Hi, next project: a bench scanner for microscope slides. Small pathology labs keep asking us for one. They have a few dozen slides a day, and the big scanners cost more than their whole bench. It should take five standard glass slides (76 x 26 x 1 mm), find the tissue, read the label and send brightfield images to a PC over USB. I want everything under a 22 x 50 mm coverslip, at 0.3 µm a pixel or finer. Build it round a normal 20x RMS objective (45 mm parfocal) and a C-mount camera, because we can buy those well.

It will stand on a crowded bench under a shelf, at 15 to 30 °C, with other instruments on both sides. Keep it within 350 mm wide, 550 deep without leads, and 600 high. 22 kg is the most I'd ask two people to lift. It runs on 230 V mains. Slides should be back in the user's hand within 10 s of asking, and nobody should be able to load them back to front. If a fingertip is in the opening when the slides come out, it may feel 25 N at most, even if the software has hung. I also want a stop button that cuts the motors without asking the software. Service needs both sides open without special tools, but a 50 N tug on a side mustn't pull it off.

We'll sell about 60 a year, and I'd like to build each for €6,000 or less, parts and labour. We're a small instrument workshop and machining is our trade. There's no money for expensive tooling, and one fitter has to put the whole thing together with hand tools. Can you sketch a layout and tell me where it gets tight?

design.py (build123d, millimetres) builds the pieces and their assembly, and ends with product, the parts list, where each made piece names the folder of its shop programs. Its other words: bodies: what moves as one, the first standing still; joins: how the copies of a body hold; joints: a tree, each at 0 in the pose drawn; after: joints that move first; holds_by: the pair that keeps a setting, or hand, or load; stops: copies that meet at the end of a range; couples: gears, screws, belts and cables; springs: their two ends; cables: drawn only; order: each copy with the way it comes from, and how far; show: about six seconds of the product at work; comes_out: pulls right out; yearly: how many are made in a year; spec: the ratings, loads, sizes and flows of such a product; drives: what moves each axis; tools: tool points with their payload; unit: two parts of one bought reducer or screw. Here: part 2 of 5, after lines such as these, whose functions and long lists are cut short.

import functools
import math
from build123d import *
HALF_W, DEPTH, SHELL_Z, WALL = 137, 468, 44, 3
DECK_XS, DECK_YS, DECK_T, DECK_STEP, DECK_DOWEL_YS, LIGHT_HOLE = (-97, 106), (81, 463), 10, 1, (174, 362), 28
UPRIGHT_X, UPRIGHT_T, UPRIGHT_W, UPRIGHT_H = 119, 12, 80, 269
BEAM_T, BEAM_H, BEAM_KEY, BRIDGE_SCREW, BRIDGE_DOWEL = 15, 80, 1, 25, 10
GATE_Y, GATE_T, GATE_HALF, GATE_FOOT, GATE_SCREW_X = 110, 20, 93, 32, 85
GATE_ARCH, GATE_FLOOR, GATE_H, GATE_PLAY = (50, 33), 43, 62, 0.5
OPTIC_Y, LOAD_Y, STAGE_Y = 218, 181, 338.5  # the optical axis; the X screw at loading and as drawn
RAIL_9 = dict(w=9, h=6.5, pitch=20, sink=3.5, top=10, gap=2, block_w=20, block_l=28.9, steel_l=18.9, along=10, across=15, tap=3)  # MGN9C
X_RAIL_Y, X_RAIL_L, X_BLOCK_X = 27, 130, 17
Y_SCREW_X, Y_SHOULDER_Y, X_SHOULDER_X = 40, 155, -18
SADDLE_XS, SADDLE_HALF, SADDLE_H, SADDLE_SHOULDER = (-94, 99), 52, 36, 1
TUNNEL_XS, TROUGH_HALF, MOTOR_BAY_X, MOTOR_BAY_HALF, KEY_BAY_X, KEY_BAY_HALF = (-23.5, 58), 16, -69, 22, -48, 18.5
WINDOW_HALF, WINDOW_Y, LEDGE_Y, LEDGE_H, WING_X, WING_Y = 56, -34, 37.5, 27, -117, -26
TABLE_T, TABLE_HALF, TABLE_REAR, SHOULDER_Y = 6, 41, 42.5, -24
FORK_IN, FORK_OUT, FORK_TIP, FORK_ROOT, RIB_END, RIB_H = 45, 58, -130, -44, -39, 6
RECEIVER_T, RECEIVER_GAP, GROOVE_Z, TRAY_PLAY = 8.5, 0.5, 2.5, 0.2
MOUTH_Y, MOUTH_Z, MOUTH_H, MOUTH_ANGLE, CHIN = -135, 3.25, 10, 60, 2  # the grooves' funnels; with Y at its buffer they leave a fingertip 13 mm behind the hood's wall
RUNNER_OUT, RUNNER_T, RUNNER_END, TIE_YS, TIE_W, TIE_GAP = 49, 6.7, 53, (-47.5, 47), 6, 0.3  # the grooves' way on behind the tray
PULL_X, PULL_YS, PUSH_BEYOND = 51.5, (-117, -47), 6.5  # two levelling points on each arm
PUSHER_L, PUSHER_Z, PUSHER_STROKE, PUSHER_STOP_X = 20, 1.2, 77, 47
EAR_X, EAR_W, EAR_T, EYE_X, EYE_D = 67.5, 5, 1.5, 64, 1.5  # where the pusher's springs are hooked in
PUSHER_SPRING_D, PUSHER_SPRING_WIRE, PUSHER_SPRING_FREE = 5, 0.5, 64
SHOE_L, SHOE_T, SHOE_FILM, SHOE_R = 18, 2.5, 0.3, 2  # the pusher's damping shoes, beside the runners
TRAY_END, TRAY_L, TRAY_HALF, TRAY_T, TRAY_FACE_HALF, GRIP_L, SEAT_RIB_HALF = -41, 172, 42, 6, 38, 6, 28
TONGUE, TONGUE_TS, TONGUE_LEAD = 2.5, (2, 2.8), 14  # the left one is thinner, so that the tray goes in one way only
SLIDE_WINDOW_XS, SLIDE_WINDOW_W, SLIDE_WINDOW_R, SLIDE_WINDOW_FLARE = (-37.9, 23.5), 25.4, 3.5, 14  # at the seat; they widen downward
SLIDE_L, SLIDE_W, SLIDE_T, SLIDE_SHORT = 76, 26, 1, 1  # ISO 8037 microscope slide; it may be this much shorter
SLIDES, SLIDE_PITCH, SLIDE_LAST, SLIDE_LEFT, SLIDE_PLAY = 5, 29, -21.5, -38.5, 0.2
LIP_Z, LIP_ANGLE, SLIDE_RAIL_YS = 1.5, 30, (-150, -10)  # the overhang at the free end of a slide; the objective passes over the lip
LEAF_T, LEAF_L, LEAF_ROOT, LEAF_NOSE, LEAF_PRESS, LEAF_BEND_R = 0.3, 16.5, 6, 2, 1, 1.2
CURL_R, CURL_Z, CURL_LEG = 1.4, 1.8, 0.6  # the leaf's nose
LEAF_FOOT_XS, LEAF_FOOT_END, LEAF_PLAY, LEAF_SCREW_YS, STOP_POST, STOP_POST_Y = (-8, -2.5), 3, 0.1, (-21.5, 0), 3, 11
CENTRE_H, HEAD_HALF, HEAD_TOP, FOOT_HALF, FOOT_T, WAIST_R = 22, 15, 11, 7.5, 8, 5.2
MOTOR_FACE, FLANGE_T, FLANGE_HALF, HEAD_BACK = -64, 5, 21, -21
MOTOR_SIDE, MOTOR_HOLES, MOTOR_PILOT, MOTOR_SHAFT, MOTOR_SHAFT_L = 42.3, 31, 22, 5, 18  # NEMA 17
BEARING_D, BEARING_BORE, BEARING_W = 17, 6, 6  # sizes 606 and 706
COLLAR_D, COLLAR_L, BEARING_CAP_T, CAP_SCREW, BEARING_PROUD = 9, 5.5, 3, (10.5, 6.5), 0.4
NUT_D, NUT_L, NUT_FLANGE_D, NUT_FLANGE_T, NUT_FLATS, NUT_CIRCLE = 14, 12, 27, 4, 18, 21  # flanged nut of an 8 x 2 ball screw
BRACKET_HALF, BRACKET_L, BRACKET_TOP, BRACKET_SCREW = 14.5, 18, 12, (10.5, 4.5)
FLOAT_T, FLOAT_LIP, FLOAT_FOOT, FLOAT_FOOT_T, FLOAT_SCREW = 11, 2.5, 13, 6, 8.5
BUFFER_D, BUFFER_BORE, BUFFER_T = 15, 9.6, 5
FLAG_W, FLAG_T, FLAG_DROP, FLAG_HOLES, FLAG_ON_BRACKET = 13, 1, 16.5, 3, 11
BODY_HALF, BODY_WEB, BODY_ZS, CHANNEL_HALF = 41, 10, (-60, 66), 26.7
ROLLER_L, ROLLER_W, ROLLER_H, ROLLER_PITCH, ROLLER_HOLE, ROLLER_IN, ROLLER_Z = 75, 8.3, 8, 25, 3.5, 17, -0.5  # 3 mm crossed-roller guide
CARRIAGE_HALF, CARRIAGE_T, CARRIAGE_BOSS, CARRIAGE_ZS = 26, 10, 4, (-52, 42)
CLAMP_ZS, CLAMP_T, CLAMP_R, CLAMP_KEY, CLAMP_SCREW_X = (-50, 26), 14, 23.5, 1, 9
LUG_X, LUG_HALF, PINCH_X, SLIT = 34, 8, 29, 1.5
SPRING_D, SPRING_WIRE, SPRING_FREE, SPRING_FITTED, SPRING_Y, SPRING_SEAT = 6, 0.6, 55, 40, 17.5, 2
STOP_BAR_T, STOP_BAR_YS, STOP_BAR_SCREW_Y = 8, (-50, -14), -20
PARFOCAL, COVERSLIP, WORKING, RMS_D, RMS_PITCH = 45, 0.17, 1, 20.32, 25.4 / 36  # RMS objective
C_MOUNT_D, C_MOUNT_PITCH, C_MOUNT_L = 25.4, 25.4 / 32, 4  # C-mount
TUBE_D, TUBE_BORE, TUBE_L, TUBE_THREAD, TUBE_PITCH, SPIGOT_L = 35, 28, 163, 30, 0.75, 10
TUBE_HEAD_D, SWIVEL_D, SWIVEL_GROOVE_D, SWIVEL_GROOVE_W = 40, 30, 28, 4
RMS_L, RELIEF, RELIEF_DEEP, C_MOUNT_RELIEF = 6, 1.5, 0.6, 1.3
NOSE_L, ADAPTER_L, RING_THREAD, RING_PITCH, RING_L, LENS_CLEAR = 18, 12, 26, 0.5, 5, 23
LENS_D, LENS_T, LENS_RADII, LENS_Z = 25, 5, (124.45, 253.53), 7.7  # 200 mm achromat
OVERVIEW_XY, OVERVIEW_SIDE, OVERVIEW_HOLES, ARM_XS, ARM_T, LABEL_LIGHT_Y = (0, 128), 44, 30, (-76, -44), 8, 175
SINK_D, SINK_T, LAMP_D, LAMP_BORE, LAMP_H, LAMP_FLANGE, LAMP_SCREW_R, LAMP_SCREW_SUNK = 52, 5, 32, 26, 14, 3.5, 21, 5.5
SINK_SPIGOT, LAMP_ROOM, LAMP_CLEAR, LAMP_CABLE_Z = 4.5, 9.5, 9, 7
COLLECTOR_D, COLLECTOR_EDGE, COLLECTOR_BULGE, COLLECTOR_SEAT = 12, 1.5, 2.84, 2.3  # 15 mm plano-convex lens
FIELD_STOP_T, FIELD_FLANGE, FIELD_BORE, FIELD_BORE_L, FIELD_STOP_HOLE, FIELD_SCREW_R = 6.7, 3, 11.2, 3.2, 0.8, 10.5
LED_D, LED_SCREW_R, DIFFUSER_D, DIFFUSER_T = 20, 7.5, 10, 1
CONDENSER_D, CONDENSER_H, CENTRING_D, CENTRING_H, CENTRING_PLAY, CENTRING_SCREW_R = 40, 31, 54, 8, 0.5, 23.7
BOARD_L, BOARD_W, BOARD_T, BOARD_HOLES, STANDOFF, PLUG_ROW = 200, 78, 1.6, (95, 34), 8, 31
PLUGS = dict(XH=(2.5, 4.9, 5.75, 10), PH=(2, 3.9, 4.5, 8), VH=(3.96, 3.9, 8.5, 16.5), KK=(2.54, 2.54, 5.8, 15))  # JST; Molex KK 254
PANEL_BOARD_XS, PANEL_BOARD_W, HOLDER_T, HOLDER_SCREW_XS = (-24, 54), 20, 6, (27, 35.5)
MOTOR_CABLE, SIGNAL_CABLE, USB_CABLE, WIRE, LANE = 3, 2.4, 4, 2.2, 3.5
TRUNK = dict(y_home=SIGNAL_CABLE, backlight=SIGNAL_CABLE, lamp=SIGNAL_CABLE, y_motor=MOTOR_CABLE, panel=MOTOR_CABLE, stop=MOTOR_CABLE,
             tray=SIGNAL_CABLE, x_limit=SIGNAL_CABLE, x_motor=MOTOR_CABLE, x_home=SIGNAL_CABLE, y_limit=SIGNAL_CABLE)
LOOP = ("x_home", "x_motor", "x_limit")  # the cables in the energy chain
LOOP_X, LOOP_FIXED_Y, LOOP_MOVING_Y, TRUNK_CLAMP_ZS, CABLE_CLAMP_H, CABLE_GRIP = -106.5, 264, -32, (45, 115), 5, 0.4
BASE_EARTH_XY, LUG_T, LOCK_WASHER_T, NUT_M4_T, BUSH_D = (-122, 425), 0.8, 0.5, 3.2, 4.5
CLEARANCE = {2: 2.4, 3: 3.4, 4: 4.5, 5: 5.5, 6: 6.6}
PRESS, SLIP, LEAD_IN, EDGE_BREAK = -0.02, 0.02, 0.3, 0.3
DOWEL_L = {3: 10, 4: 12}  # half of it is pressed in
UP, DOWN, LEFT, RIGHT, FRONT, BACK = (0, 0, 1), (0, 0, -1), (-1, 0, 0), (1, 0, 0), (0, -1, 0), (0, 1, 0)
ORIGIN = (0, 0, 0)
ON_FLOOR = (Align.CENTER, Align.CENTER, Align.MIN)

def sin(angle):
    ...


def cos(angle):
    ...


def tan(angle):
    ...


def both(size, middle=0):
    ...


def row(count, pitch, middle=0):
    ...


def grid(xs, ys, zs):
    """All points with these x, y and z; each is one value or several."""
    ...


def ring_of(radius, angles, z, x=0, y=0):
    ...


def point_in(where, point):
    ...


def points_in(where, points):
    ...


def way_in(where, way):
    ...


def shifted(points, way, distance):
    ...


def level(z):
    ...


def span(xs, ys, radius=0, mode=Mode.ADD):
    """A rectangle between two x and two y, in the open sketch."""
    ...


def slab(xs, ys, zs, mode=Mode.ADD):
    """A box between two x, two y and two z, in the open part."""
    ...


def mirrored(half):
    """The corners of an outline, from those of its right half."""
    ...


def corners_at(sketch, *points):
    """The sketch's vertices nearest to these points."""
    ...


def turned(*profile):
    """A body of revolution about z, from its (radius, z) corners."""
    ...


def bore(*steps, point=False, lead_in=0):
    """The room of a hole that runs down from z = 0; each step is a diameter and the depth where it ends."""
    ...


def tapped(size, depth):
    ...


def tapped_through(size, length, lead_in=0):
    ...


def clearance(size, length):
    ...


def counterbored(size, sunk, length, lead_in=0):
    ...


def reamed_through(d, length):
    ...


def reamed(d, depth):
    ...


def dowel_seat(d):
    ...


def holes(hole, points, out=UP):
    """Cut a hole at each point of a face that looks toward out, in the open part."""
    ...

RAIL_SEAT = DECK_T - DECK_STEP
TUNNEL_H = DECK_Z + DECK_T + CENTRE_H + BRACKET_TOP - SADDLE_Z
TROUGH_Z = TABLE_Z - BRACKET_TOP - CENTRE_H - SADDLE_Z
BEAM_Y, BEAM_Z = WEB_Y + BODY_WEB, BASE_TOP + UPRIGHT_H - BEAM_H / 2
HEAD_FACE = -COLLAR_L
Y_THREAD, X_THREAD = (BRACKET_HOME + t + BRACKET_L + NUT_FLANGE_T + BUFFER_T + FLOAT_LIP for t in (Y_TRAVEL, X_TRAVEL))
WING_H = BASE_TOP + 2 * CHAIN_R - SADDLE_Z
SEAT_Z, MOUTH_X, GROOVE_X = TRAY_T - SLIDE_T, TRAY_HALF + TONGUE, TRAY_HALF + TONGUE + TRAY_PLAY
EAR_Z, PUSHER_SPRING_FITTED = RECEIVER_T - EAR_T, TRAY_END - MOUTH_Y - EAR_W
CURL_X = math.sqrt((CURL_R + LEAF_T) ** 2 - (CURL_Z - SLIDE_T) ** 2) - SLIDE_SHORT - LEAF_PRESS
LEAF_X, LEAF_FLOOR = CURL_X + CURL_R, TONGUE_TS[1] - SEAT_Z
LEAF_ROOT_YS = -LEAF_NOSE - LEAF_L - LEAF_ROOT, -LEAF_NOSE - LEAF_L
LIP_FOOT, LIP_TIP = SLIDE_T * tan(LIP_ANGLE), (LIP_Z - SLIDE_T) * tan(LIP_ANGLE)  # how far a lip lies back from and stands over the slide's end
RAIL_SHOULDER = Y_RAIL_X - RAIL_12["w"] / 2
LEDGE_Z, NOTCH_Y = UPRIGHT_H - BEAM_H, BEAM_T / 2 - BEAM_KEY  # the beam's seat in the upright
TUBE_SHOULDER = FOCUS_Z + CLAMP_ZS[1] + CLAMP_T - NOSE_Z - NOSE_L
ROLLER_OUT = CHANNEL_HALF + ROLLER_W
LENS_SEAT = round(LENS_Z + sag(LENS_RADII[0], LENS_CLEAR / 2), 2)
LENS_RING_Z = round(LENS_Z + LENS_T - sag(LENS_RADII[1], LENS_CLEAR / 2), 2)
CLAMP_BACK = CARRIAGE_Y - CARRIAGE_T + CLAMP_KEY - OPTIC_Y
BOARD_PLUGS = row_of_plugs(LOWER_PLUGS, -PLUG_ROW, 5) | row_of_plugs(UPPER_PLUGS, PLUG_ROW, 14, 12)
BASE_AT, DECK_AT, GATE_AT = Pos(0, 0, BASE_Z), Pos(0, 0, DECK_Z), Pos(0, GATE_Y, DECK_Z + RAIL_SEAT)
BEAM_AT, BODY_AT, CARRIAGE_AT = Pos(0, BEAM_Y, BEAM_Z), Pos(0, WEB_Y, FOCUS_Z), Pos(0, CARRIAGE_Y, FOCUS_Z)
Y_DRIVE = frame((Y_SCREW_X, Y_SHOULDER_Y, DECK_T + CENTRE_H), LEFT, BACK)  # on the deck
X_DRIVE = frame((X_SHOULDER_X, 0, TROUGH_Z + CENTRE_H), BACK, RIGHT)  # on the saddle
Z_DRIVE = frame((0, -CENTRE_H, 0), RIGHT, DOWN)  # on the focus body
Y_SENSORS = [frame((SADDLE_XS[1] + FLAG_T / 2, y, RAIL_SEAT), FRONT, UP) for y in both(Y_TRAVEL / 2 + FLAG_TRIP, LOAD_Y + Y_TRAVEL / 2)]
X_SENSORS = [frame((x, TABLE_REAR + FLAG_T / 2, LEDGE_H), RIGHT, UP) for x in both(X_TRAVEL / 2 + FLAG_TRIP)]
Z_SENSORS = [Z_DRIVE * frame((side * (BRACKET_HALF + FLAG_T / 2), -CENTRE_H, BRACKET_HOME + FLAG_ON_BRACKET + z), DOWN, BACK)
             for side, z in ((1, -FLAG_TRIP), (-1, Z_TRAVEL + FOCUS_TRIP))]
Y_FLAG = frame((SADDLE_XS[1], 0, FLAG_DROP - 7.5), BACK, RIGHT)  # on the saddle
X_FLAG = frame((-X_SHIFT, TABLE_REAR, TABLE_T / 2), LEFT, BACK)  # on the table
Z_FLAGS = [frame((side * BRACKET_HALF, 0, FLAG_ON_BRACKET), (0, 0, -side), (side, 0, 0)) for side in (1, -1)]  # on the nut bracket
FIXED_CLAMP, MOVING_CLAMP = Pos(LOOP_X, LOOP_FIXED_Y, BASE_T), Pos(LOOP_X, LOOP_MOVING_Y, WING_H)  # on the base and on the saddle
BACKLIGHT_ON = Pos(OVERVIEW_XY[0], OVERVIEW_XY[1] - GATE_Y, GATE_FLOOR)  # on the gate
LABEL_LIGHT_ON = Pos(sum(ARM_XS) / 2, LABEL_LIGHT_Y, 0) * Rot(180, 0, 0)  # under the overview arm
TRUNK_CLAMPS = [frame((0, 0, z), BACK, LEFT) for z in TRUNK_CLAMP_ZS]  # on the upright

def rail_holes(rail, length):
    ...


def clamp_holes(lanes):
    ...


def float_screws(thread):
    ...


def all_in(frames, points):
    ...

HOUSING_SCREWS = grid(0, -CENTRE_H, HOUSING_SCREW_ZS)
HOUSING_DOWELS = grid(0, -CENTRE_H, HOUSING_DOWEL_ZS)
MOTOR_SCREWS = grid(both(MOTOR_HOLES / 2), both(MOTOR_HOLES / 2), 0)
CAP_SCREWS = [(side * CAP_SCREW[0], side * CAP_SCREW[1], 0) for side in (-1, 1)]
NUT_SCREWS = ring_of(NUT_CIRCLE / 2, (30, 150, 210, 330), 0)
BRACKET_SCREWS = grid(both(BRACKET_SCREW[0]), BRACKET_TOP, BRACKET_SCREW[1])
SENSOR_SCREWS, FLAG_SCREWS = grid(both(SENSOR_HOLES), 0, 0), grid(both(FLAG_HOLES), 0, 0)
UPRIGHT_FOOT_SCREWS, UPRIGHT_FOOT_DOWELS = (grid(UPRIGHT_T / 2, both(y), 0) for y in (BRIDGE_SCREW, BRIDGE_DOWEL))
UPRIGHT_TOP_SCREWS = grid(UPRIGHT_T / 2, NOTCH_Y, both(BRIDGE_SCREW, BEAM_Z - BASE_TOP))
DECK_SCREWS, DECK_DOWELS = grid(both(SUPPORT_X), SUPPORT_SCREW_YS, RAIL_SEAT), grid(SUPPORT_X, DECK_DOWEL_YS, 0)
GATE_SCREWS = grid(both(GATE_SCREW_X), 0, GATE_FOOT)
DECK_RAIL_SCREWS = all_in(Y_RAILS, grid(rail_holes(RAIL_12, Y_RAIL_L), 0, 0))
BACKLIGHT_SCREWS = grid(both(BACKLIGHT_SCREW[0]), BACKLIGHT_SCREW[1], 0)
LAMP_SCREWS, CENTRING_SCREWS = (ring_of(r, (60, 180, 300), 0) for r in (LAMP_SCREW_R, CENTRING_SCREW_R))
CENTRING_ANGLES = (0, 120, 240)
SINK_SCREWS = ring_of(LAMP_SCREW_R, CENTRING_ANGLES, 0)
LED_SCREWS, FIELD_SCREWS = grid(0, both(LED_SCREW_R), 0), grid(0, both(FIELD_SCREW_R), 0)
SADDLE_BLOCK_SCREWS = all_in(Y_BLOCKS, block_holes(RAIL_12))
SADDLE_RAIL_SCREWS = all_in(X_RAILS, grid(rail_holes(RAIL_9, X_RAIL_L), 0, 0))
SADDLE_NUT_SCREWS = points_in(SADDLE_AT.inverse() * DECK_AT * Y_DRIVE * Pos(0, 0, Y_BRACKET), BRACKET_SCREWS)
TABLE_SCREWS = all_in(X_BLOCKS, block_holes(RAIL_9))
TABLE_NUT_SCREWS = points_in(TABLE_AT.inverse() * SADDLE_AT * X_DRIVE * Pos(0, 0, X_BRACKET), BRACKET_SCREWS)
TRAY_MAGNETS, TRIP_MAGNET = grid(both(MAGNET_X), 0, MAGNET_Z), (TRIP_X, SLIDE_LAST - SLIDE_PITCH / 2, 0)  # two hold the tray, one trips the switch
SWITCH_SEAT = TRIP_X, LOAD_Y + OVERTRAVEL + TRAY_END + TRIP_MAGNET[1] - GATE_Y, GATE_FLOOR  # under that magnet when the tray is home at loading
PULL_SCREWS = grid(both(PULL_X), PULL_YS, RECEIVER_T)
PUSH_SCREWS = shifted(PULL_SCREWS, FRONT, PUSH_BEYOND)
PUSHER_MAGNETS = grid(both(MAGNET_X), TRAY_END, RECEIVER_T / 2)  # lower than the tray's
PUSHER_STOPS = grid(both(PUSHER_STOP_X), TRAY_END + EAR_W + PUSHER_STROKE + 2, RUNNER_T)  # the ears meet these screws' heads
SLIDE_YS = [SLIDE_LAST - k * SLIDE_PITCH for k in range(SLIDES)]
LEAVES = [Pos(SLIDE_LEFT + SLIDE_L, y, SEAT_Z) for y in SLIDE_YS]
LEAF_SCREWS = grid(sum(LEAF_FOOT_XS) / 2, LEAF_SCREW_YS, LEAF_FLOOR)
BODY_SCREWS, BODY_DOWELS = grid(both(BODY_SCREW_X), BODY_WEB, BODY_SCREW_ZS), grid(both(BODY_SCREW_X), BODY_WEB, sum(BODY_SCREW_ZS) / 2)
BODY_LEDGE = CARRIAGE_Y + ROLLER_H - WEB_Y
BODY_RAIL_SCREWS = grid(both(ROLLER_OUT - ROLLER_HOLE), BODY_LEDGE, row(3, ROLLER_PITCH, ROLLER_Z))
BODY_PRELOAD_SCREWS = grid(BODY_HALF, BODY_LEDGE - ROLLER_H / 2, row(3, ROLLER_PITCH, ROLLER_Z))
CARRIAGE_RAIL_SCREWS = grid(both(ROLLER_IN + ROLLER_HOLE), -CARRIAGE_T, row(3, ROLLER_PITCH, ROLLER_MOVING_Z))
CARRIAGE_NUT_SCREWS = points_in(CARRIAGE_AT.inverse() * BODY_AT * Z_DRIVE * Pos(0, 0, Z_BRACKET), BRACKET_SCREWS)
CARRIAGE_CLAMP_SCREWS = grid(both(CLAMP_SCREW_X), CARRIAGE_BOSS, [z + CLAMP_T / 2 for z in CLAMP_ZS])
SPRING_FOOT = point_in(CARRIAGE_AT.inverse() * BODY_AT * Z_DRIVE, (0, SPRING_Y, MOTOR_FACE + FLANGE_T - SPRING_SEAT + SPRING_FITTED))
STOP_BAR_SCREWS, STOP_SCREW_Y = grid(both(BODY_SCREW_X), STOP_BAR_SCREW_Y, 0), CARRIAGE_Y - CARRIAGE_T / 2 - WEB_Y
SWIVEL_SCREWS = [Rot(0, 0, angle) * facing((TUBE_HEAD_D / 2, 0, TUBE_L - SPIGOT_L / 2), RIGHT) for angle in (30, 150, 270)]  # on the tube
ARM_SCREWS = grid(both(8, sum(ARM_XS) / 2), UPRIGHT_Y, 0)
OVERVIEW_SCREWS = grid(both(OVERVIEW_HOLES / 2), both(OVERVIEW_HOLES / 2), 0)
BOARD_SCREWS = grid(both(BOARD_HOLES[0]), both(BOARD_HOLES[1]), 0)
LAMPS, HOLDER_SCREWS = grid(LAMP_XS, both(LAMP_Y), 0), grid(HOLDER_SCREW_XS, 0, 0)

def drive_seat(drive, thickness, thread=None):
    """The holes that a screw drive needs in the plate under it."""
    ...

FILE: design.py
def make_deck():
    on_deck = DECK_AT.inverse() * GATE_AT
    with BuildPart() as deck:
        with BuildSketch():
            span(DECK_XS, DECK_YS, 5)
            with Locations((0, OPTIC_Y)):
                Circle(LIGHT_HOLE / 2, mode=Mode.SUBTRACT)
            span((14 - RAIL_SHOULDER, Y_SCREW_X - 26), (OPTIC_Y + 50, DECK_YS[1] - 30), 12, Mode.SUBTRACT)  # the lamp comes out through here
        extrude(amount=DECK_T)
        for side in (-1, 1):  # rail seats
            slab((side * RAIL_SHOULDER, side * HALF_W), (0, DEPTH), (RAIL_SEAT, DECK_T), Mode.SUBTRACT)
        holes(counterbored(5, 5.5, RAIL_SEAT), DECK_SCREWS)
        holes(reamed_through(4 + SLIP, RAIL_SEAT), DECK_DOWELS, DOWN)
        holes(tapped_through(3, RAIL_SEAT), DECK_RAIL_SCREWS)
        holes(tapped_through(2, RAIL_SEAT), all_in(Y_SENSORS, SENSOR_SCREWS))
        holes(tapped_through(5, RAIL_SEAT), points_in(on_deck, shifted(GATE_SCREWS, DOWN, GATE_FOOT)))
        holes(tapped_through(3, DECK_T), shifted(CENTRING_SCREWS, (0, OPTIC_Y, DECK_T), 1))
        holes(bore((12, DECK_T)), [(*OVERVIEW_XY, DECK_T), (*point_in(on_deck, SWITCH_SEAT)[:2], DECK_T)])  # pass the plugs of backlight and tray switch
        drive_seat(Y_DRIVE, DECK_T, Y_THREAD)
    return deck.part


def make_gate():
    """Bridges the Y drive. The table's fork passes between its horns only with X centred, and meets them before the tray meets the hood.
    The horns are wide enough to catch an arm of the fork at both ends of the X stroke."""
    leg, gap = RAIL_SHOULDER + 0.05, FORK_OUT + GATE_PLAY
    half = [GATE_ARCH, (leg, 12), (leg, 0), (GATE_HALF, 0), (GATE_HALF, GATE_H), (gap, GATE_H), (gap, GATE_FLOOR)]
    with BuildPart() as gate:
        with BuildSketch(Plane.XZ) as outline:
            Polygon(*half, *[(-x, z) for x, z in reversed(half)], align=None)
            fillet(corners_at(outline, *[(side * x, z) for x, z in (GATE_ARCH, (leg, 12), (gap, GATE_FLOOR)) for side in (-1, 1)]), 3.5)
        extrude(amount=GATE_T / 2, both=True)
        holes(counterbored(5, GATE_H - GATE_FOOT, GATE_H), shifted(GATE_SCREWS, UP, GATE_H - GATE_FOOT))
        holes(tapped(3, 7), points_in(BACKLIGHT_ON, BACKLIGHT_SCREWS))
        holes(tapped_through(4, GATE_FLOOR - GATE_ARCH[1]), [SWITCH_SEAT])
    return gate.part


def make_upright():
    """The beam lies on its ledge and is screwed against the back of the notch."""
    half, bevel, relief = UPRIGHT_W / 2, 20, 3.5
    with BuildPart() as upright:
        with BuildSketch(Plane.YZ) as outline:
            Polygon((-half, 0), (half, 0), (half, UPRIGHT_H), (NOTCH_Y, UPRIGHT_H), (NOTCH_Y, LEDGE_Z), (-half, LEDGE_Z), align=None)
            chamfer(corners_at(outline, (half, UPRIGHT_H), (-half, LEDGE_Z)), bevel)
            with Locations((NOTCH_Y - 2, LEDGE_Z + 2)):
                Circle(relief, mode=Mode.SUBTRACT)
        extrude(amount=UPRIGHT_T)
        holes(tapped(6, 14), UPRIGHT_FOOT_SCREWS, DOWN)
        holes(reamed(4 + SLIP, 7), UPRIGHT_FOOT_DOWELS, DOWN)
        holes(tapped(6, 18), UPRIGHT_TOP_SCREWS, FRONT)
        holes(tapped(2, 5), all_in(TRUNK_CLAMPS, clamp_holes(len(TRUNK))), LEFT)
    return upright.part


def make_beam():
    from_body = BEAM_AT.inverse() * BODY_AT
    with BuildPart() as beam:
        slab(both(UPRIGHT_X + UPRIGHT_T), (0, BEAM_T - BEAM_KEY), both(BEAM_H / 2))
        slab(both(UPRIGHT_X - 0.15), (0, BEAM_T), both(BEAM_H / 2))  # keys in between the uprights
        holes(clearance(6, BEAM_T - BEAM_KEY), grid(both(UPRIGHT_X + UPRIGHT_T / 2), 0, both(BRIDGE_SCREW)), FRONT)
        holes(clearance(5, BEAM_T), points_in(from_body, BODY_SCREWS), FRONT)
        holes(dowel_seat(4), points_in(from_body, BODY_DOWELS), FRONT)
        holes(tapped(3, 7.5), [(x, BEAM_T, z) for x, z, _ in BOARD_SCREWS], BACK)
        holes(tapped(4, 10), [(x, BEAM_T / 2, BEAM_H / 2) for x, y, z in ARM_SCREWS])
    return beam.part


# ======== Screw drive

def make_drive_housing():
    """Motor flange and bearing head on one foot. The bearings stand proud of the head, so that the cap always clamps their outer rings."""
    flange_in, face = MOTOR_FACE + FLANGE_T, HEAD_FACE - BEARING_PROUD
    with BuildPart() as housing:
        with BuildSketch(Plane.XZ.offset(CENTRE_H)):
            span(both(HEAD_HALF), (flange_in, HEAD_BACK))
            for side in (-1, 1):  # the waist clears the motor's screws
                span(both(FOOT_HALF, side * 2 * FOOT_HALF), (flange_in, HEAD_BACK), WAIST_R, Mode.SUBTRACT)
        extrude(amount=-FOOT_T)
        slab(both(FLANGE_HALF), both(CENTRE_H), (MOTOR_FACE, flange_in))
        slab(both(HEAD_HALF), both(HEAD_TOP), (HEAD_BACK, face))
        slab(both(FOOT_HALF + WAIST_R), (-CENTRE_H, 0), (HEAD_BACK, face))  # narrow, so that a straight driver reaches the motor's lower screws
        holes(bore((BEARING_D + 0.01, 2 * BEARING_W - BEARING_PROUD), (13, face - HEAD_BACK), lead_in=LEAD_IN), [(0, 0, face)])
        holes(tapped(3, 6.5), shifted(CAP_SCREWS, UP, face))
        holes(bore((MOTOR_PILOT + 0.1, FLANGE_T), lead_in=LEAD_IN), [(0, 0, MOTOR_FACE)], DOWN)
        holes(clearance(3, FLANGE_T), shifted(MOTOR_SCREWS, UP, MOTOR_FACE), DOWN)
        holes(bore((SPRING_D + 0.5, SPRING_SEAT)), [(0, SPRING_Y, flange_in)])
        holes(tapped_through(4, FOOT_T), HOUSING_SCREWS, FRONT)
        holes(reamed_through(3 + SLIP, FOOT_T), HOUSING_DOWELS[:1], FRONT)
        holes(reamed(3 + SLIP, 6), HOUSING_DOWELS[1:], FRONT)
    return housing.part


def make_bearing_cap():
    with BuildPart() as cap:
        with BuildSketch():
            RectangleRounded(2 * HEAD_HALF, 2 * HEAD_TOP, 2)
            Circle(6, mode=Mode.SUBTRACT)
        extrude(amount=BEARING_CAP_T)
        holes(clearance(3, BEARING_CAP_T), CAP_SCREWS, DOWN)
    return cap.part


def make_collar():
    with BuildPart() as collar:
        Cylinder(COLLAR_D / 2, COLLAR_L, align=ON_FLOOR)
        Hole(BEARING_BORE / 2 + 0.01)
        chamfer(collar.edges().filter_by(GeomType.CIRCLE), LEAD_IN)
    return collar.part


def make_buffer():
    with BuildPart() as buffer:
        Cylinder(BUFFER_D / 2, BUFFER_T, align=ON_FLOOR)
        Hole(BUFFER_BORE / 2)
    return buffer.part


def make_nut_bracket():
    """The nut has play in it: it finds the screw's line before its flange is tightened."""
    with BuildPart() as bracket:
        slab(both(BRACKET_HALF), (-HEAD_TOP, BRACKET_TOP), (0, BRACKET_L))
        holes(bore((NUT_D + 0.4, NUT_L + 0.5), (9.5, BRACKET_L), lead_in=LEAD_IN), [(0, 0, BRACKET_L)])
        holes(tapped(3, 7.5), shifted(NUT_SCREWS, UP, BRACKET_L))
        holes(tapped(3, 7.5), BRACKET_SCREWS, BACK)
        for flag in Z_FLAGS:
            holes(tapped(2, 4), points_in(flag, FLAG_SCREWS), way_in(flag, UP))
    return bracket.part


def make_floating_housing():
    with BuildPart() as housing:
        slab(both(HEAD_HALF), (-CENTRE_H, HEAD_TOP), (0, FLOAT_T))
        chamfer(housing.edges().filter_by(Axis.Z).group_by(Axis.Y)[-1], 4)
        slab(both(HEAD_HALF), (-CENTRE_H, FLOAT_FOOT_T - CENTRE_H), (-FLOAT_FOOT, 0))
        holes(bore((BEARING_D + 0.01, FLOAT_T - FLOAT_LIP + 0.5), (12, FLOAT_T), lead_in=LEAD_IN), [(0, 0, FLOAT_T)])
        holes(clearance(3, FLOAT_FOOT_T), float_screws(FLOAT_LIP), FRONT)
    return housing.part


def make_flag():
    with BuildPart() as flag:
        with BuildSketch():
            span(both(FLAG_W / 2), (-FLAG_DROP, 3), 0.5)
        extrude(amount=FLAG_T)
        holes(clearance(2, FLAG_T), FLAG_SCREWS, DOWN)
    return flag.part


# ======== Stage

def make_saddle():
    """Rides on the Y blocks, bridges the Y screw and carries the X drive in a trough."""
    top, left = SADDLE_H + SADDLE_SHOULDER, WING_X
    with BuildPart() as saddle:
        with BuildSketch() as outline:
            span(SADDLE_XS, both(SADDLE_HALF))
            span((left, SADDLE_XS[0]), (-SADDLE_HALF, WING_Y))
            fillet(corners_at(outline, (SADDLE_XS[0], WING_Y)), 4)
            span(both(WINDOW_HALF), (2 * WINDOW_Y - SADDLE_HALF, WINDOW_Y), 8, Mode.SUBTRACT)  # lets the light through
        extrude(amount=top)
        slab((left, SADDLE_XS[0]), both(SADDLE_HALF), (WING_H, top), Mode.SUBTRACT)
        for side in (-1, 1):  # rail seats
            slab(SADDLE_XS, (side * (X_RAIL_Y - RAIL_9["w"] / 2), side * SADDLE_HALF), (SADDLE_H, top), Mode.SUBTRACT)
        slab(SADDLE_XS, (LEDGE_Y, SADDLE_HALF), (LEDGE_H, top), Mode.SUBTRACT)  # ledge for the X sensors
        with BuildSketch(level(TROUGH_Z)):
            span(SADDLE_XS, both(TROUGH_HALF))
            span((left, MOTOR_BAY_X), both(MOTOR_BAY_HALF), 3.5)
            span((left, KEY_BAY_X), both(KEY_BAY_HALF), 3.5)  # room for the key to the motor's lower screws
        extrude(amount=top, mode=Mode.SUBTRACT)
        slab(TUNNEL_XS, both(SADDLE_HALF), (0, TUNNEL_H), Mode.SUBTRACT)
        holes(counterbored(3, top - TUNNEL_H, top), shifted(SADDLE_BLOCK_SCREWS, UP, top))
        with BuildSketch(level(TUNNEL_H + 6)):  # the Y nut's screws lie beside the X rail, and those of the Y blocks beyond its ends
            for x, y, z in SADDLE_NUT_SCREWS:
                span(both(4, x), (1 - X_RAIL_Y, 0), 3.5)
        extrude(amount=top, mode=Mode.SUBTRACT)
        holes(clearance(3, 6), SADDLE_NUT_SCREWS, DOWN)
        holes(tapped(3, 6.5), SADDLE_RAIL_SCREWS)
        holes(tapped_through(2, LEDGE_H - TUNNEL_H), [p for p in all_in(X_SENSORS, SENSOR_SCREWS) if p[0] > 0])
        holes(tapped(2, 5), [p for p in all_in(X_SENSORS, SENSOR_SCREWS) if p[0] < 0])
        holes(tapped_through(2, WING_H), points_in(MOVING_CLAMP, clamp_holes(len(LOOP))))
        holes(tapped(2, 4), points_in(Y_FLAG, FLAG_SCREWS), RIGHT)
        drive_seat(X_DRIVE, TROUGH_Z, X_THREAD)
    return saddle.part


def make_table():
    """Rides on the X blocks and reaches forward as a ribbed fork."""
    with BuildPart() as table:
        with BuildSketch() as outline:
            span(both(TABLE_HALF), (SHOULDER_Y, TABLE_REAR))
            span(both(FORK_OUT), (FORK_TIP, SHOULDER_Y))
            span(both(FORK_IN), (2 * FORK_TIP, FORK_ROOT), 6, Mode.SUBTRACT)
            fillet(corners_at(outline, (-TABLE_HALF, SHOULDER_Y), (TABLE_HALF, SHOULDER_Y)), 6)
        extrude(amount=TABLE_T)
        for side in (-1, 1):
            slab((side * FORK_IN, side * FORK_OUT), (FORK_TIP, RIB_END), (-RIB_H, 0))
        chamfer(table.edges().filter_by(Axis.Z).group_by(Axis.Y)[0], GATE_PLAY)  # leads into the gate
        holes(counterbored(3, 2.5, TABLE_T), shifted(TABLE_SCREWS + TABLE_NUT_SCREWS, UP, TABLE_T))
        holes(tapped_through(3, TABLE_T + RIB_H), grid(both(PULL_X), PULL_YS, TABLE_T))
        holes(tapped(2, 4), points_in(X_FLAG, FLAG_SCREWS), BACK)
    return table.part


def make_receiver():
    """Two arms, tied by two bars, with a groove each for the tray's tongues. The grooves run on in low runners, along which the pusher gives way.
    The flat ramps of the funnels begin below the sill of the hood's slot."""
    inner, apex, ear = TRAY_HALF + 2 * TRAY_PLAY, MOUTH_Y + MOUTH_H / 2 / tan(MOUTH_ANGLE / 2), MOUTH_Y + EAR_W
    length, (front_tie, rear_tie) = (MOUTH_Y, RUNNER_END), TIE_YS
    with BuildPart() as receiver:
        with BuildSketch(level(-CHIN)) as outline:
            Polygon(*mirrored([(EAR_X, MOUTH_Y), (EAR_X, ear), (FORK_OUT, ear), (FORK_OUT, TRAY_END), (RUNNER_OUT, TRAY_END), (RUNNER_OUT, RUNNER_END)]), align=None)
            fillet(corners_at(outline, *mirrored([(FORK_OUT, ear), (RUNNER_OUT, TRAY_END)])), 3.5)
            for ys in ((2 * MOUTH_Y, front_tie), (front_tie + TIE_W, rear_tie)):
                span(both(inner), ys, 4, Mode.SUBTRACT)
            chamfer(corners_at(outline, *mirrored([(inner, MOUTH_Y)])), 1)
        extrude(amount=CHIN + RECEIVER_T)
        slab(both(FORK_OUT), (FORK_TIP - RECEIVER_GAP, rear_tie), (-CHIN, 0), Mode.SUBTRACT)  # the chins hang before the table, the rear bar behind it
        slab(both(FORK_OUT), (TRAY_END, RUNNER_END), (RUNNER_T, RECEIVER_T), Mode.SUBTRACT)
        slab(both(inner), (MOUTH_Y, TRAY_END + EAR_W), (GROOVE_Z - TIE_GAP, RECEIVER_T), Mode.SUBTRACT)  # the tray passes over the front bar
        slab(both(inner), (TRAY_END + EAR_W, RUNNER_END), (PUSHER_Z - TIE_GAP, RECEIVER_T), Mode.SUBTRACT)  # and the pusher over the rear one
        for side, tongue in zip((-1, 1), TONGUE_TS):
            slab((0, side * GROOVE_X), length, (GROOVE_Z, GROOVE_Z + tongue + TRAY_PLAY), Mode.SUBTRACT)
            slab((side * FORK_OUT, side * EAR_X), length, (-CHIN, EAR_Z), Mode.SUBTRACT)
        with BuildSketch(Plane.YZ):
            Polygon((MOUTH_Y, MOUTH_Z - MOUTH_H / 2), (apex, MOUTH_Z), (MOUTH_Y, MOUTH_Z + MOUTH_H / 2), align=None)
        extrude(amount=MOUTH_X, both=True, mode=Mode.SUBTRACT)
        holes(turned((0, 0), (MOUTH_H / 2, 0), (0, MOUTH_Y - apex)), grid(both(MOUTH_X), MOUTH_Y, MOUTH_Z), FRONT)
        holes(counterbored(3, 3.5, RECEIVER_T), PULL_SCREWS)
        holes(tapped_through(3, RECEIVER_T), PUSH_SCREWS)
        holes(tapped_through(2, RUNNER_T), PUSHER_STOPS)
        holes(bore((EYE_D, EAR_T)), grid(both(EYE_X), MOUTH_Y + EAR_W / 2, RECEIVER_T))
    return receiver.part

def make_pusher():
    """The tray's end stop. Two springs hold its ears against the receiver's arms; it gives way if the tray meets a finger on its way out.
    Its two shoes shear a film of damping grease on the runners' outer faces, which the tray never touches, so that it comes home gently."""
    bar, end, (thin, thick) = TRAY_END + EAR_W, TRAY_END + PUSHER_L, TONGUE_TS
    widest, shoe_x = bar + EAR_W * TONGUE / (TRAY_HALF - TRAY_FACE_HALF), RUNNER_OUT + SHOE_FILM + SHOE_T / 2
    with BuildPart() as pusher:
        with BuildSketch(level(PUSHER_Z)) as outline:
            Polygon(*mirrored([(TRAY_FACE_HALF, TRAY_END), (MOUTH_X, widest), (MOUTH_X, end)]), align=None)
            fillet(outline.vertices().group_by(Axis.Y)[-1], 1.5)
        extrude(amount=RECEIVER_T - PUSHER_Z)
        for zs in ((PUSHER_Z, GROOVE_Z), (GROOVE_Z + thick, RECEIVER_T)):  # behind the bar it is a plate that runs in the grooves
            slab(both(MOUTH_X), (bar, end), zs, Mode.SUBTRACT)
        with BuildSketch(level(GROOVE_Z + thin)):
            span((-EAR_X, -TRAY_FACE_HALF), (bar, end + PUSHER_L), 3.5)
        extrude(amount=thick - thin, mode=Mode.SUBTRACT)
        with BuildSketch(level(PUSHER_Z)) as shoes:
            with Locations(*grid(both(shoe_x), end - SHOE_L / 2, 0)):
                SlotOverall(SHOE_L, SHOE_T, rotation=90)
        extrude(amount=EAR_Z - PUSHER_Z)
        with BuildSketch(level(EAR_Z)) as ears:
            span(both(EAR_X), (TRAY_END, bar))
            add(shoes.sketch_local)
            fillet(corners_at(ears, *mirrored([(x, bar) for x in both(SHOE_T / 2, shoe_x)])), SHOE_R)
        extrude(amount=EAR_T)
        holes(bore((EYE_D, EAR_T)), grid(both(EYE_X), TRAY_END + EAR_W / 2, RECEIVER_T))
        holes(bore((4.1, 2), point=True), PUSHER_MAGNETS, FRONT)
    return pusher.part


def make_pusher_spring():
    """A tension spring. Its hooks, which lie in the eyes of receiver and pusher, are not drawn"""
    with BuildPart() as spring:
        Cylinder(PUSHER_SPRING_D / 2, PUSHER_SPRING_FITTED, align=ON_FLOOR)
        Hole(PUSHER_SPRING_D / 2 - PUSHER_SPRING_WIRE)
    return spring.part


def slide_windows(wider):
    """The tray's windows, this much wider all round than at the seat."""
    with BuildSketch() as windows:
        for y in SLIDE_YS:
            span((SLIDE_WINDOW_XS[0] - wider, SLIDE_WINDOW_XS[1] + wider), both(SLIDE_WINDOW_W / 2 + wider, y), SLIDE_WINDOW_R + wider)
    return windows.sketch


def make_tray():
    """Each ISO 8037 slide lies between two ribs. The spring at its label end pushes its free end under the rail's lip, which wedges it down on the seat.
    The springs' feet lie in a channel under the labels. The windows widen downward with the condenser's cone of light."""
    outer, label_end, (thin, thick) = TRAY_HALF + TONGUE, SLIDE_LEFT + SLIDE_L, TONGUE_TS
    channel = label_end + LEAF_FOOT_XS[0] - LEAF_PLAY, label_end + LEAF_FOOT_XS[1] + LEAF_PLAY
    with BuildPart() as tray:
        with BuildSketch() as outline:
            Polygon(*mirrored([(outer, -TRAY_L), (outer, -TONGUE_LEAD), (TRAY_FACE_HALF, 0)]), align=None)
            fillet(outline.vertices().group_by(Axis.Y)[0], GRIP_L)
        extrude(amount=SEAT_Z)
        slab(both(SEAT_RIB_HALF), (-TRAY_L, 0), (SEAT_Z, TRAY_T))
        for y in SLIDE_YS:
            slab(both(outer), both(SLIDE_W / 2 + SLIDE_PLAY, y), (SEAT_Z, TRAY_T), Mode.SUBTRACT)
        with BuildSketch(Plane.XZ.offset(-SLIDE_RAIL_YS[0])):
            with Locations((0, SEAT_Z)):
                Polygon((-TRAY_HALF, 0), (SLIDE_LEFT - LIP_FOOT, 0), (SLIDE_LEFT + LIP_TIP, LIP_Z), (-TRAY_HALF, LIP_Z), align=None)
        extrude(amount=SLIDE_RAIL_YS[1] - SLIDE_RAIL_YS[0], dir=BACK)
        with BuildSketch(Plane.YZ):  # the rail's end leads into the hood's slot
            with Locations((SLIDE_RAIL_YS[1], SEAT_Z + LIP_Z)):
                RegularPolygon(LIP_Z - SLIDE_T, 4)
        extrude(amount=outer, both=True, mode=Mode.SUBTRACT)
        slab((-outer, -TRAY_HALF), (-TRAY_L, 0), (thin, TRAY_T), Mode.SUBTRACT)
        with BuildSketch(level(thick)):
            span((TRAY_HALF, outer), (-TRAY_L, 0))
            span((channel[0], 2 * outer), (GRIP_L - TRAY_L, GRIP_L), 3)
            for y in SLIDE_YS:  # the channel's outer wall, between the roots of two springs
                span((channel[1], label_end), (y + LEAF_ROOT_YS[1] + 0.5, y + LEAF_ROOT_YS[0] + SLIDE_PITCH - 0.5), mode=Mode.SUBTRACT)
        extrude(amount=TRAY_T, mode=Mode.SUBTRACT)
        slab(both(STOP_POST / 2, label_end + LEAF_X + STOP_POST / 2), both(STOP_POST / 2, SLIDE_LAST + STOP_POST_Y), (thick, TRAY_T))  # keeps the last spring from being overbent
        extrude(slide_windows(SEAT_Z * tan(SLIDE_WINDOW_FLARE)), amount=SEAT_Z, taper=SLIDE_WINDOW_FLARE, mode=Mode.SUBTRACT)
        with BuildSketch():
            with Locations((0, 10 - TRAY_L)):
                SlotOverall(40, 9)  # finger grip
        extrude(amount=TRAY_T, mode=Mode.SUBTRACT)
        holes(tapped_through(2, thick), all_in(LEAVES, LEAF_SCREWS))
        holes(bore((4.1, 2), point=True), TRAY_MAGNETS, BACK)
        holes(bore((4.1, 2), point=True), [TRIP_MAGNET], DOWN)
    return tray.part


def make_slide_spring():
    """A leaf of spring strip on a long foot, drawn relaxed. Its curled nose presses on the slide's upper edge, and so holds it on the seat:
    0.55 N on the shortest slide and 1.1 N on the longest, which ends at x = 0. A slide is pushed against the nose until its free end drops past the lip;
    the root of the next spring stops it at 0.56 % strain."""
    bend = LEAF_X - LEAF_BEND_R, LEAF_FLOOR + LEAF_T + LEAF_BEND_R
    with BuildPart() as leaf:
        with BuildSketch(level(LEAF_FLOOR)):
            span(LEAF_FOOT_XS, (LEAF_ROOT_YS[0], LEAF_FOOT_END))
            span((LEAF_FOOT_XS[1], bend[0]), LEAF_ROOT_YS)
        extrude(amount=LEAF_T)
        with BuildSketch(Plane.XZ.offset(-LEAF_ROOT_YS[0])):
            with BuildLine():
                CenterArc(bend, LEAF_BEND_R + LEAF_T / 2, -90, 90)
            trace(line_width=LEAF_T)
        extrude(amount=LEAF_ROOT, dir=BACK)
        slab((LEAF_X, LEAF_X + LEAF_T), (LEAF_ROOT_YS[0], LEAF_NOSE), (bend[1], CURL_Z))
        with BuildSketch(Plane.XZ):
            with BuildLine():
                curl = CenterArc((CURL_X, CURL_Z), CURL_R + LEAF_T / 2, 0, 180 + LIP_ANGLE)
                PolarLine(curl @ 1, CURL_LEG, direction=curl % 1)
            trace(line_width=LEAF_T)
        extrude(amount=LEAF_NOSE, both=True)
        with BuildSketch(Plane.YZ):  # leads into the hood's slot
            with Locations((LEAF_NOSE, CURL_Z + CURL_R + LEAF_T)):
                RegularPolygon(CURL_R + LEAF_T, 4)
        extrude(amount=2 * CURL_R, both=True, mode=Mode.SUBTRACT)
        holes(clearance(2, LEAF_T), LEAF_SCREWS, DOWN)
    return leaf.part


# ======== Focus unit

def make_focus_body():
    """A channel: the drive lies on its web, the fixed roller rails on its ledges."""
    lip = BODY_LEDGE - ROLLER_H
    with BuildPart() as body:
        with BuildSketch(level(BODY_ZS[0])):
            span(both(BODY_HALF), (lip, BODY_WEB))
            span(both(CHANNEL_HALF), (lip, 0), mode=Mode.SUBTRACT)
            span(both(ROLLER_OUT), (lip, BODY_LEDGE), mode=Mode.SUBTRACT)
        extrude(amount=BODY_ZS[1] - BODY_ZS[0])
        holes(tapped(5, 12), BODY_SCREWS, BACK)
        holes(reamed(4 + SLIP, 7), BODY_DOWELS, BACK)
        holes(tapped(3, 6.5), BODY_RAIL_SCREWS, FRONT)
        holes(tapped_through(3, BODY_HALF - ROLLER_OUT), BODY_PRELOAD_SCREWS, RIGHT)
        holes(tapped(4, 10), shifted(STOP_BAR_SCREWS, UP, BODY_ZS[0]), DOWN)
        holes(tapped(2, 5), all_in(Z_SENSORS, SENSOR_SCREWS), FRONT)
        drive_seat(Z_DRIVE, BODY_WEB)
    return body.part


def make_focus_carriage():
    with BuildPart() as carriage:
        with BuildSketch(level(CARRIAGE_ZS[0])):
            span(both(CARRIAGE_HALF), (-CARRIAGE_T, 0))
            span(both(ROLLER_IN), (0, CARRIAGE_BOSS))
        extrude(amount=CARRIAGE_ZS[1] - CARRIAGE_ZS[0])
        for z in CLAMP_ZS:  # the tube clamps key into these
            slab(both(CARRIAGE_HALF), (-CARRIAGE_T, CLAMP_KEY - CARRIAGE_T), (z, z + CLAMP_T + 0.05), Mode.SUBTRACT)
        thick = CARRIAGE_T + CARRIAGE_BOSS
        holes(counterbored(4, 4.4, CARRIAGE_T), CARRIAGE_RAIL_SCREWS, FRONT)
        holes(counterbored(3, thick - 6, thick), shifted(CARRIAGE_NUT_SCREWS, FRONT, thick), FRONT)
        holes(counterbored(4, 5, thick - CLAMP_KEY), CARRIAGE_CLAMP_SCREWS, BACK)
        holes(bore((SPRING_D + 0.5, CARRIAGE_ZS[1] - SPRING_FOOT[2]), lead_in=LEAD_IN), [(*SPRING_FOOT[:2], CARRIAGE_ZS[1])])
    return carriage.part


def make_focus_spring():
    with BuildPart() as spring:
        Cylinder(SPRING_D / 2, SPRING_FITTED, align=ON_FLOOR)
        Hole(SPRING_D / 2 - SPRING_WIRE)
    return spring.part


def make_stop_bar():
    with BuildPart() as bar:
        with BuildSketch():
            half = [(10, STOP_BAR_YS[0]), (BODY_HALF, STOP_BAR_SCREW_Y - 8), (BODY_HALF, STOP_BAR_YS[1])]
            Polygon(*half, *[(-x, y) for x, y in reversed(half)], align=None)
        extrude(amount=-STOP_BAR_T)
        holes(clearance(4, STOP_BAR_T), STOP_BAR_SCREWS)
        holes(tapped_through(4, STOP_BAR_T), [(0, STOP_SCREW_Y, 0)])
    return bar.part


def make_tube_clamp():
    with BuildPart() as clamp:
        with BuildSketch() as outline:
            Circle(CLAMP_R)
            span(both(CLAMP_R), (0, CLAMP_BACK))
            span((0, LUG_X), both(LUG_HALF))
            fillet(corners_at(outline, (CLAMP_R, LUG_HALF), (CLAMP_R, -LUG_HALF)), 3.2)
        extrude(amount=CLAMP_T)
        holes(bore((TUBE_D + 0.15, CLAMP_T), lead_in=LEAD_IN), [(0, 0, CLAMP_T)])
        slab((0, LUG_X), both(SLIT / 2), (0, CLAMP_T), Mode.SUBTRACT)
        holes(bore((CLEARANCE[4], LUG_HALF), (4, 2 * LUG_HALF)), [(PINCH_X, -LUG_HALF, CLAMP_T / 2)], FRONT)
        holes(tapped(4, 10), grid(both(CLAMP_SCREW_X), CLAMP_BACK, CLAMP_T / 2), BACK)
    return clamp.part


def make_tube():
    """Its head rests on the upper clamp, which sets its height. The camera adapter swivels in the head."""
    outer, head, inner, thread, relief, swivel = TUBE_D / 2, TUBE_HEAD_D / 2, TUBE_BORE / 2, TUBE_THREAD / 2, TUBE_THREAD / 2 + 0.2, SWIVEL_D / 2
    floor = TUBE_L - SPIGOT_L - 1
    with BuildPart() as tube:
        with BuildSketch(Plane.XZ):
            Polygon((inner, SPIGOT_L + 2), (relief, SPIGOT_L + 2), (relief, SPIGOT_L), (thread, SPIGOT_L), (thread, LEAD_IN), (thread + LEAD_IN, 0),
                    (outer - 0.5, 0), (outer, 0.5), (outer, TUBE_SHOULDER), (head, TUBE_SHOULDER), (head, TUBE_L - 0.5), (head - 0.5, TUBE_L),
                    (swivel + LEAD_IN, TUBE_L), (swivel, TUBE_L - LEAD_IN), (swivel, floor), (inner, floor), align=None)
        revolve(axis=Axis.Z)
        for screw in SWIVEL_SCREWS:
            holes(tapped_through(3, head - inner), [point_in(screw, ORIGIN)], way_in(screw, UP))
    return tube.part


def spigot(d, shoulder, length, relief):
    """Corners of a male thread that stands on a shoulder, with its relief and chamfer; length is negative if it points down."""
    way = math.copysign(1, length)
    return [(d / 2 - RELIEF_DEEP, shoulder), (d / 2 - RELIEF_DEEP, shoulder + way * relief), (d / 2, shoulder + way * relief),
            (d / 2, shoulder + length - way * 0.5), (d / 2 - 0.5, shoulder + length)]


def make_nose():
    """Takes the objective (RMS thread) below and the tube lens above."""
    outer, top, ring = TUBE_D / 2, NOSE_L + SPIGOT_L, RING_THREAD / 2
    lens, runout = LENS_D / 2 + 0.05, LENS_RING_Z - RELIEF
    with BuildPart() as nose:
        with BuildSketch(Plane.XZ):
            Polygon((RMS_D / 2 + LEAD_IN, 0), (outer - 3, 0), (outer, 6), (outer, NOSE_L), *spigot(TUBE_THREAD, NOSE_L, SPIGOT_L, RELIEF),
                    (ring + 0.2, top), (ring + 0.2, NOSE_L), (ring, NOSE_L), (ring, runout), (lens, runout),
                    (lens, LENS_SEAT), (LENS_CLEAR / 2, LENS_SEAT), (LENS_CLEAR / 2, RMS_L), (RMS_D / 2, RMS_L), (RMS_D / 2, LEAD_IN), align=None)
        revolve(axis=Axis.Z)
    return nose.part


def make_lens_ring():
    with BuildPart() as ring:
        Cylinder(RING_THREAD / 2, RING_L, align=ON_FLOOR)
        chamfer(ring.edges().filter_by(GeomType.CIRCLE), LEAD_IN)
        Hole(LENS_CLEAR / 2)
        slab(both(RING_THREAD), both(0.75), (RING_L - 1, RING_L), Mode.SUBTRACT)  # for the ring spanner
    return ring.part


def make_camera_adapter():
    """It is turned until the camera is square to the stage, and locked by three set screws in its groove."""
    outer, inner, top, pilot, groove = TUBE_D / 2, 10, ADAPTER_L + C_MOUNT_L, SWIVEL_D / 2 - 0.03, SWIVEL_GROOVE_D / 2
    low, high = both(SWIVEL_GROOVE_W / 2, -SPIGOT_L / 2)
    with BuildPart() as adapter:
        with BuildSketch(Plane.XZ):
            Polygon((inner, -SPIGOT_L), (pilot - 0.5, -SPIGOT_L), (pilot, 0.5 - SPIGOT_L), (pilot, low), (groove, low), (groove, high), (pilot, high), (pilot, 0),
                    (outer, 0), (outer, ADAPTER_L - 4), (outer - 3, ADAPTER_L), *spigot(C_MOUNT_D, ADAPTER_L, C_MOUNT_L, C_MOUNT_RELIEF), (inner, top), align=None)
        revolve(axis=Axis.Z)
    return adapter.part


def make_overview_arm():
    (x, y), half = OVERVIEW_XY, OVERVIEW_SIDE / 2
    with BuildPart() as arm:
        with BuildSketch() as outline:
            span(ARM_XS, (y - half, BEAM_Y + BEAM_T))
            span((ARM_XS[0], x + half), both(half, y))
            fillet(corners_at(outline, (ARM_XS[1], y + half), (ARM_XS[0], y - half)), 8)
        extrude(amount=ARM_T)
        holes(clearance(4, ARM_T), ARM_SCREWS, DOWN)
        holes(clearance(3, ARM_T), shifted(OVERVIEW_SCREWS, (x, y, 0), 1), DOWN)
        holes(tapped_through(2, ARM_T), points_in(LABEL_LIGHT_ON, LED_SCREWS), DOWN)
    return arm.part


# ======== Lamp and condenser

def make_lamp_sink():
    """Leads the LED's heat into the base plate; its spigot centres the lamp housing and brings the LED close to the diffuser."""
    with BuildPart() as sink:
        Cylinder(SINK_D / 2, SINK_T, align=ON_FLOOR)
        Cylinder(LAMP_BORE / 2 - 0.05, SINK_T + SINK_SPIGOT, align=ON_FLOOR)
        holes(tapped_through(3, SINK_T), LAMP_SCREWS + SINK_SCREWS, DOWN)
        holes(tapped(2, 5.5), shifted(LED_SCREWS, UP, SINK_T + SINK_SPIGOT))
    return sink.part


def make_lamp_housing():
    """The diffuser is glued into its ceiling, shut in under the collector and far out of the condenser's focus."""
    with BuildPart() as housing:
        Cylinder(SINK_D / 2, LAMP_FLANGE, align=ON_FLOOR)
        Cylinder(LAMP_D / 2, LAMP_H, align=ON_FLOOR)
        holes(bore((LAMP_BORE, LAMP_ROOM), (DIFFUSER_D + 0.1, LAMP_ROOM + DIFFUSER_T), (LAMP_CLEAR, LAMP_H), lead_in=LEAD_IN), [ORIGIN], DOWN)
        holes(bore((COLLECTOR_D + 0.1, COLLECTOR_SEAT), lead_in=LEAD_IN), [(0, 0, LAMP_H)])
        holes(clearance(3, LAMP_FLANGE), LAMP_SCREWS, DOWN)
        holes(tapped_through(2, LAMP_H - LAMP_ROOM), shifted(FIELD_SCREWS, UP, LAMP_H))
        holes(bore((BUSH_D, 5)), [(LAMP_D / 2, 0, LAMP_CABLE_Z)], RIGHT)
    return housing.part


def make_field_stop():
    """Keeps the collector in its seat. The condenser images its open hole on the slide, 1.2 mm across, round the camera's field of 0.8 mm."""
    with BuildPart() as stop:
        Cylinder(LAMP_BORE / 2 + 0.5, FIELD_FLANGE, align=ON_FLOOR)
        Cylinder(FIELD_SCREW_R - 3, FIELD_STOP_T, align=ON_FLOOR)
        holes(bore((FIELD_BORE, FIELD_BORE_L), point=True), [ORIGIN], DOWN)
        holes(bore((FIELD_STOP_HOLE, FIELD_STOP_T)), [ORIGIN], DOWN)
        holes(clearance(2, FIELD_FLANGE), FIELD_SCREWS, DOWN)
    return stop.part


def make_centring_ring():
    with BuildPart() as ring:
        Cylinder(CENTRING_D / 2, CENTRING_H, align=ON_FLOOR)
        holes(bore((CONDENSER_D + 2 * CENTRING_PLAY, CENTRING_H), lead_in=LEAD_IN), [(0, 0, CENTRING_H)])
        holes(clearance(3, CENTRING_H), CENTRING_SCREWS, DOWN)
        for angle in CENTRING_ANGLES:
            holes(tapped_through(3, 8), ring_of(CENTRING_D / 2, [angle], CENTRING_H / 2), (cos(angle), sin(angle), 0))
    return ring.part


# ======== Boards and cable clamps

def make_control_board():
    with BuildPart() as board:
        Box(BOARD_L, BOARD_W, BOARD_T, align=ON_FLOOR)
        holes(bore((3.2, BOARD_T)), BOARD_SCREWS, DOWN)
        kind, ways, x, y = BOARD_PLUGS["supply"]
        holes(bore((1.7, BOARD_T)), grid(row(ways, PLUGS[kind][0], x), y, 0), DOWN)  # the supply plug's pins; the smaller holes are not drawn
    return board.part


def make_panel_board():
    with BuildPart() as board:
        slab(PANEL_BOARD_XS, both(PANEL_BOARD_W / 2), (0, BOARD_T))
        holes(bore((2.4, BOARD_T)), HOLDER_SCREWS, DOWN)
    return board.part


def cable_clamp(sizes):
    """A bridge with one notch for each cable, shallower than the cable is thick."""
    screws = clamp_holes(len(sizes))
    with BuildPart() as clamp:
        with BuildSketch():
            RectangleRounded(2 * screws[1][0] + 5, 8, 2)
        extrude(amount=CABLE_CLAMP_H)
        with BuildSketch(Plane.XZ):
            span(both(len(sizes) * LANE / 2 - 0.2), (0, MOTOR_CABLE / 2))
            for x, d in zip(row(len(sizes), LANE), sizes):
                with Locations((x, d / 2 - CABLE_GRIP)):
                    Circle(d / 2)
        extrude(amount=8, both=True, mode=Mode.SUBTRACT)
        holes(clearance(2, CABLE_CLAMP_H), screws, DOWN)
    return clamp.part


def make_loop_clamp():
    return cable_clamp([TRUNK[name] for name in LOOP])


def make_trunk_clamp():
    return cable_clamp(list(TRUNK.values()))


# ======== Standard parts

def hexagon(across_flats, height, mode=Mode.ADD, z=0):
    extrude(Face(Wire.make_polygon(ring_of(across_flats / 2 / cos(30), range(0, 360, 60), z))), amount=height, dir=UP, mode=mode)


def shank(size, length):
    return [(0, -length), (0.38 * size, -length), (size / 2, 0.12 * size - length), (size / 2, 0)]


def make_cap_screw(size, length):
    head, key = {3: (5.5, 2.5), 4: (7, 3), 5: (8.5, 4), 6: (10, 5)}[size]
    with BuildPart() as screw:
        add(turned(*shank(size, length), (head / 2, 0), (head / 2, 0.9 * size), (0.45 * head, size), (0, size)))
        hexagon(key, size, Mode.SUBTRACT, 0.45 * size)
    return screw.part


def make_button_screw(size, length):
    head, high, key = 1.9 * size, 0.55 * size, {3: 2, 4: 2.5}[size]
    with BuildPart() as screw:
        add(turned(*shank(size, length), (head / 2, 0), (head / 2, 0.15 * high), (0.42 * head, 0.55 * high), (0.22 * head, high), (0, high)))
        hexagon(key, size, Mode.SUBTRACT, 0.35 * high)
    return screw.part


def make_pan_screw(size, length, head=4, high=1.6):
    with BuildPart() as screw:
        add(turned(*shank(size, length), (head / 2, 0), (head / 2, 0.45 * high), (0.3 * head, high), (0, high)))
        for xs, ys in ((both(1), both(0.25)), (both(0.25), both(1))):
            slab(xs, ys, (0.4 * high, high), Mode.SUBTRACT)
    return screw.part


def make_set_screw(size, length):
    with BuildPart() as screw:
        add(turned(*shank(size, length), (0, 0)))
        hexagon(size / 2, size, Mode.SUBTRACT, -0.65 * size)
    return screw.part


def make_nut(size, across_flats, height):
    with BuildPart() as nut:
        hexagon(across_flats, height)
        Hole(size / 2)
    return nut.part


def make_ring(outer, inner, height, z=0):
    """A washer, an insert or a bearing's ring."""
    with BuildPart() as ring:
        with Locations((0, 0, z)):
            Cylinder(outer / 2, height, align=ON_FLOOR)
        Hole(inner / 2)
    return ring.part


def make_pin(d, length, z=0):
    """A dowel, a magnet, a glass disc or a threaded rod."""
    with BuildPart() as pin:
        with Locations((0, 0, z)):
            Cylinder(d / 2, length, align=ON_FLOOR)
        chamfer(pin.edges().filter_by(GeomType.CIRCLE), min(0.1 * d, 0.1 * length, 0.6))
    return pin.part


def make_diamond_pin(d):
    """Its free half bears on two narrow lands at +y and -y, and so forgives an error of pitch along x."""
    length, land, waist = DOWEL_L[d], d / 10, 0.35 * d
    with BuildPart() as pin:
        add(make_pin(d, length))
        with BuildSketch(level(length / 2)):
            Polygon((waist, 0), (d, 0), (d, d / 2), (land, d / 2), align=None)
            mirror(about=Plane.XZ)
            mirror(about=Plane.YZ)
        extrude(amount=length / 2, mode=Mode.SUBTRACT)
    return pin.part


def make_outer_ring():
    """With the shields; the balls are not drawn."""
    r, w, land = BEARING_D / 2, BEARING_W, 6.8
    with BuildPart() as ring:
        add(turned((land, 0), (r - 0.3, 0), (r, 0.3), (r, w - 0.3), (r - 0.3, w), (land, w), (land, w - 0.4), (4.72, w - 0.4), (4.72, 0.4), (land, 0.4)))
    return ring.part


def make_inner_ring():
    return make_ring(9.4, BEARING_BORE, BEARING_W)


def make_circlip():
    with BuildPart() as clip:
        with BuildSketch():
            with Locations((0, 0.25)):
                Circle(4.2)
            span(both(2.6), (-5.4, -2), 0.8)
            Circle(5.7 / 2, mode=Mode.SUBTRACT)
            span(both(0.3), (-6, 0), mode=Mode.SUBTRACT)
            with Locations((-1.5, -4.2), (1.5, -4.2)):
                Circle(0.6, mode=Mode.SUBTRACT)
        extrude(amount=0.7)
    return clip.part


def make_standoff(length):
    with BuildPart() as standoff:
        hexagon(5.5, length)
        add(turned(*shank(3, 6), (0, 0)))
        holes(bore((3, 6)), [(0, 0, length)])
    return standoff.part


# ======== Bought units

def rail_section(rail, play=0):
    """Across a profile rail, with a raceway in each flank."""
    with BuildSketch(Plane.YZ) as section:
        span(both(rail["w"] / 2 + play), (0, rail["h"] + play))
        with Locations(*[(y, 0.7 * rail["h"]) for y in both(rail["w"] / 2)]):
            Circle(1.1 - play, mode=Mode.SUBTRACT)
    return section.sketch


def make_rail(rail, length):
    with BuildPart() as part:
        extrude(rail_section(rail), amount=length / 2, both=True)
        holes(bore((6, rail["sink"]), (3.5, rail["h"])), grid(rail_holes(rail, length), 0, rail["h"]))
    return part.part
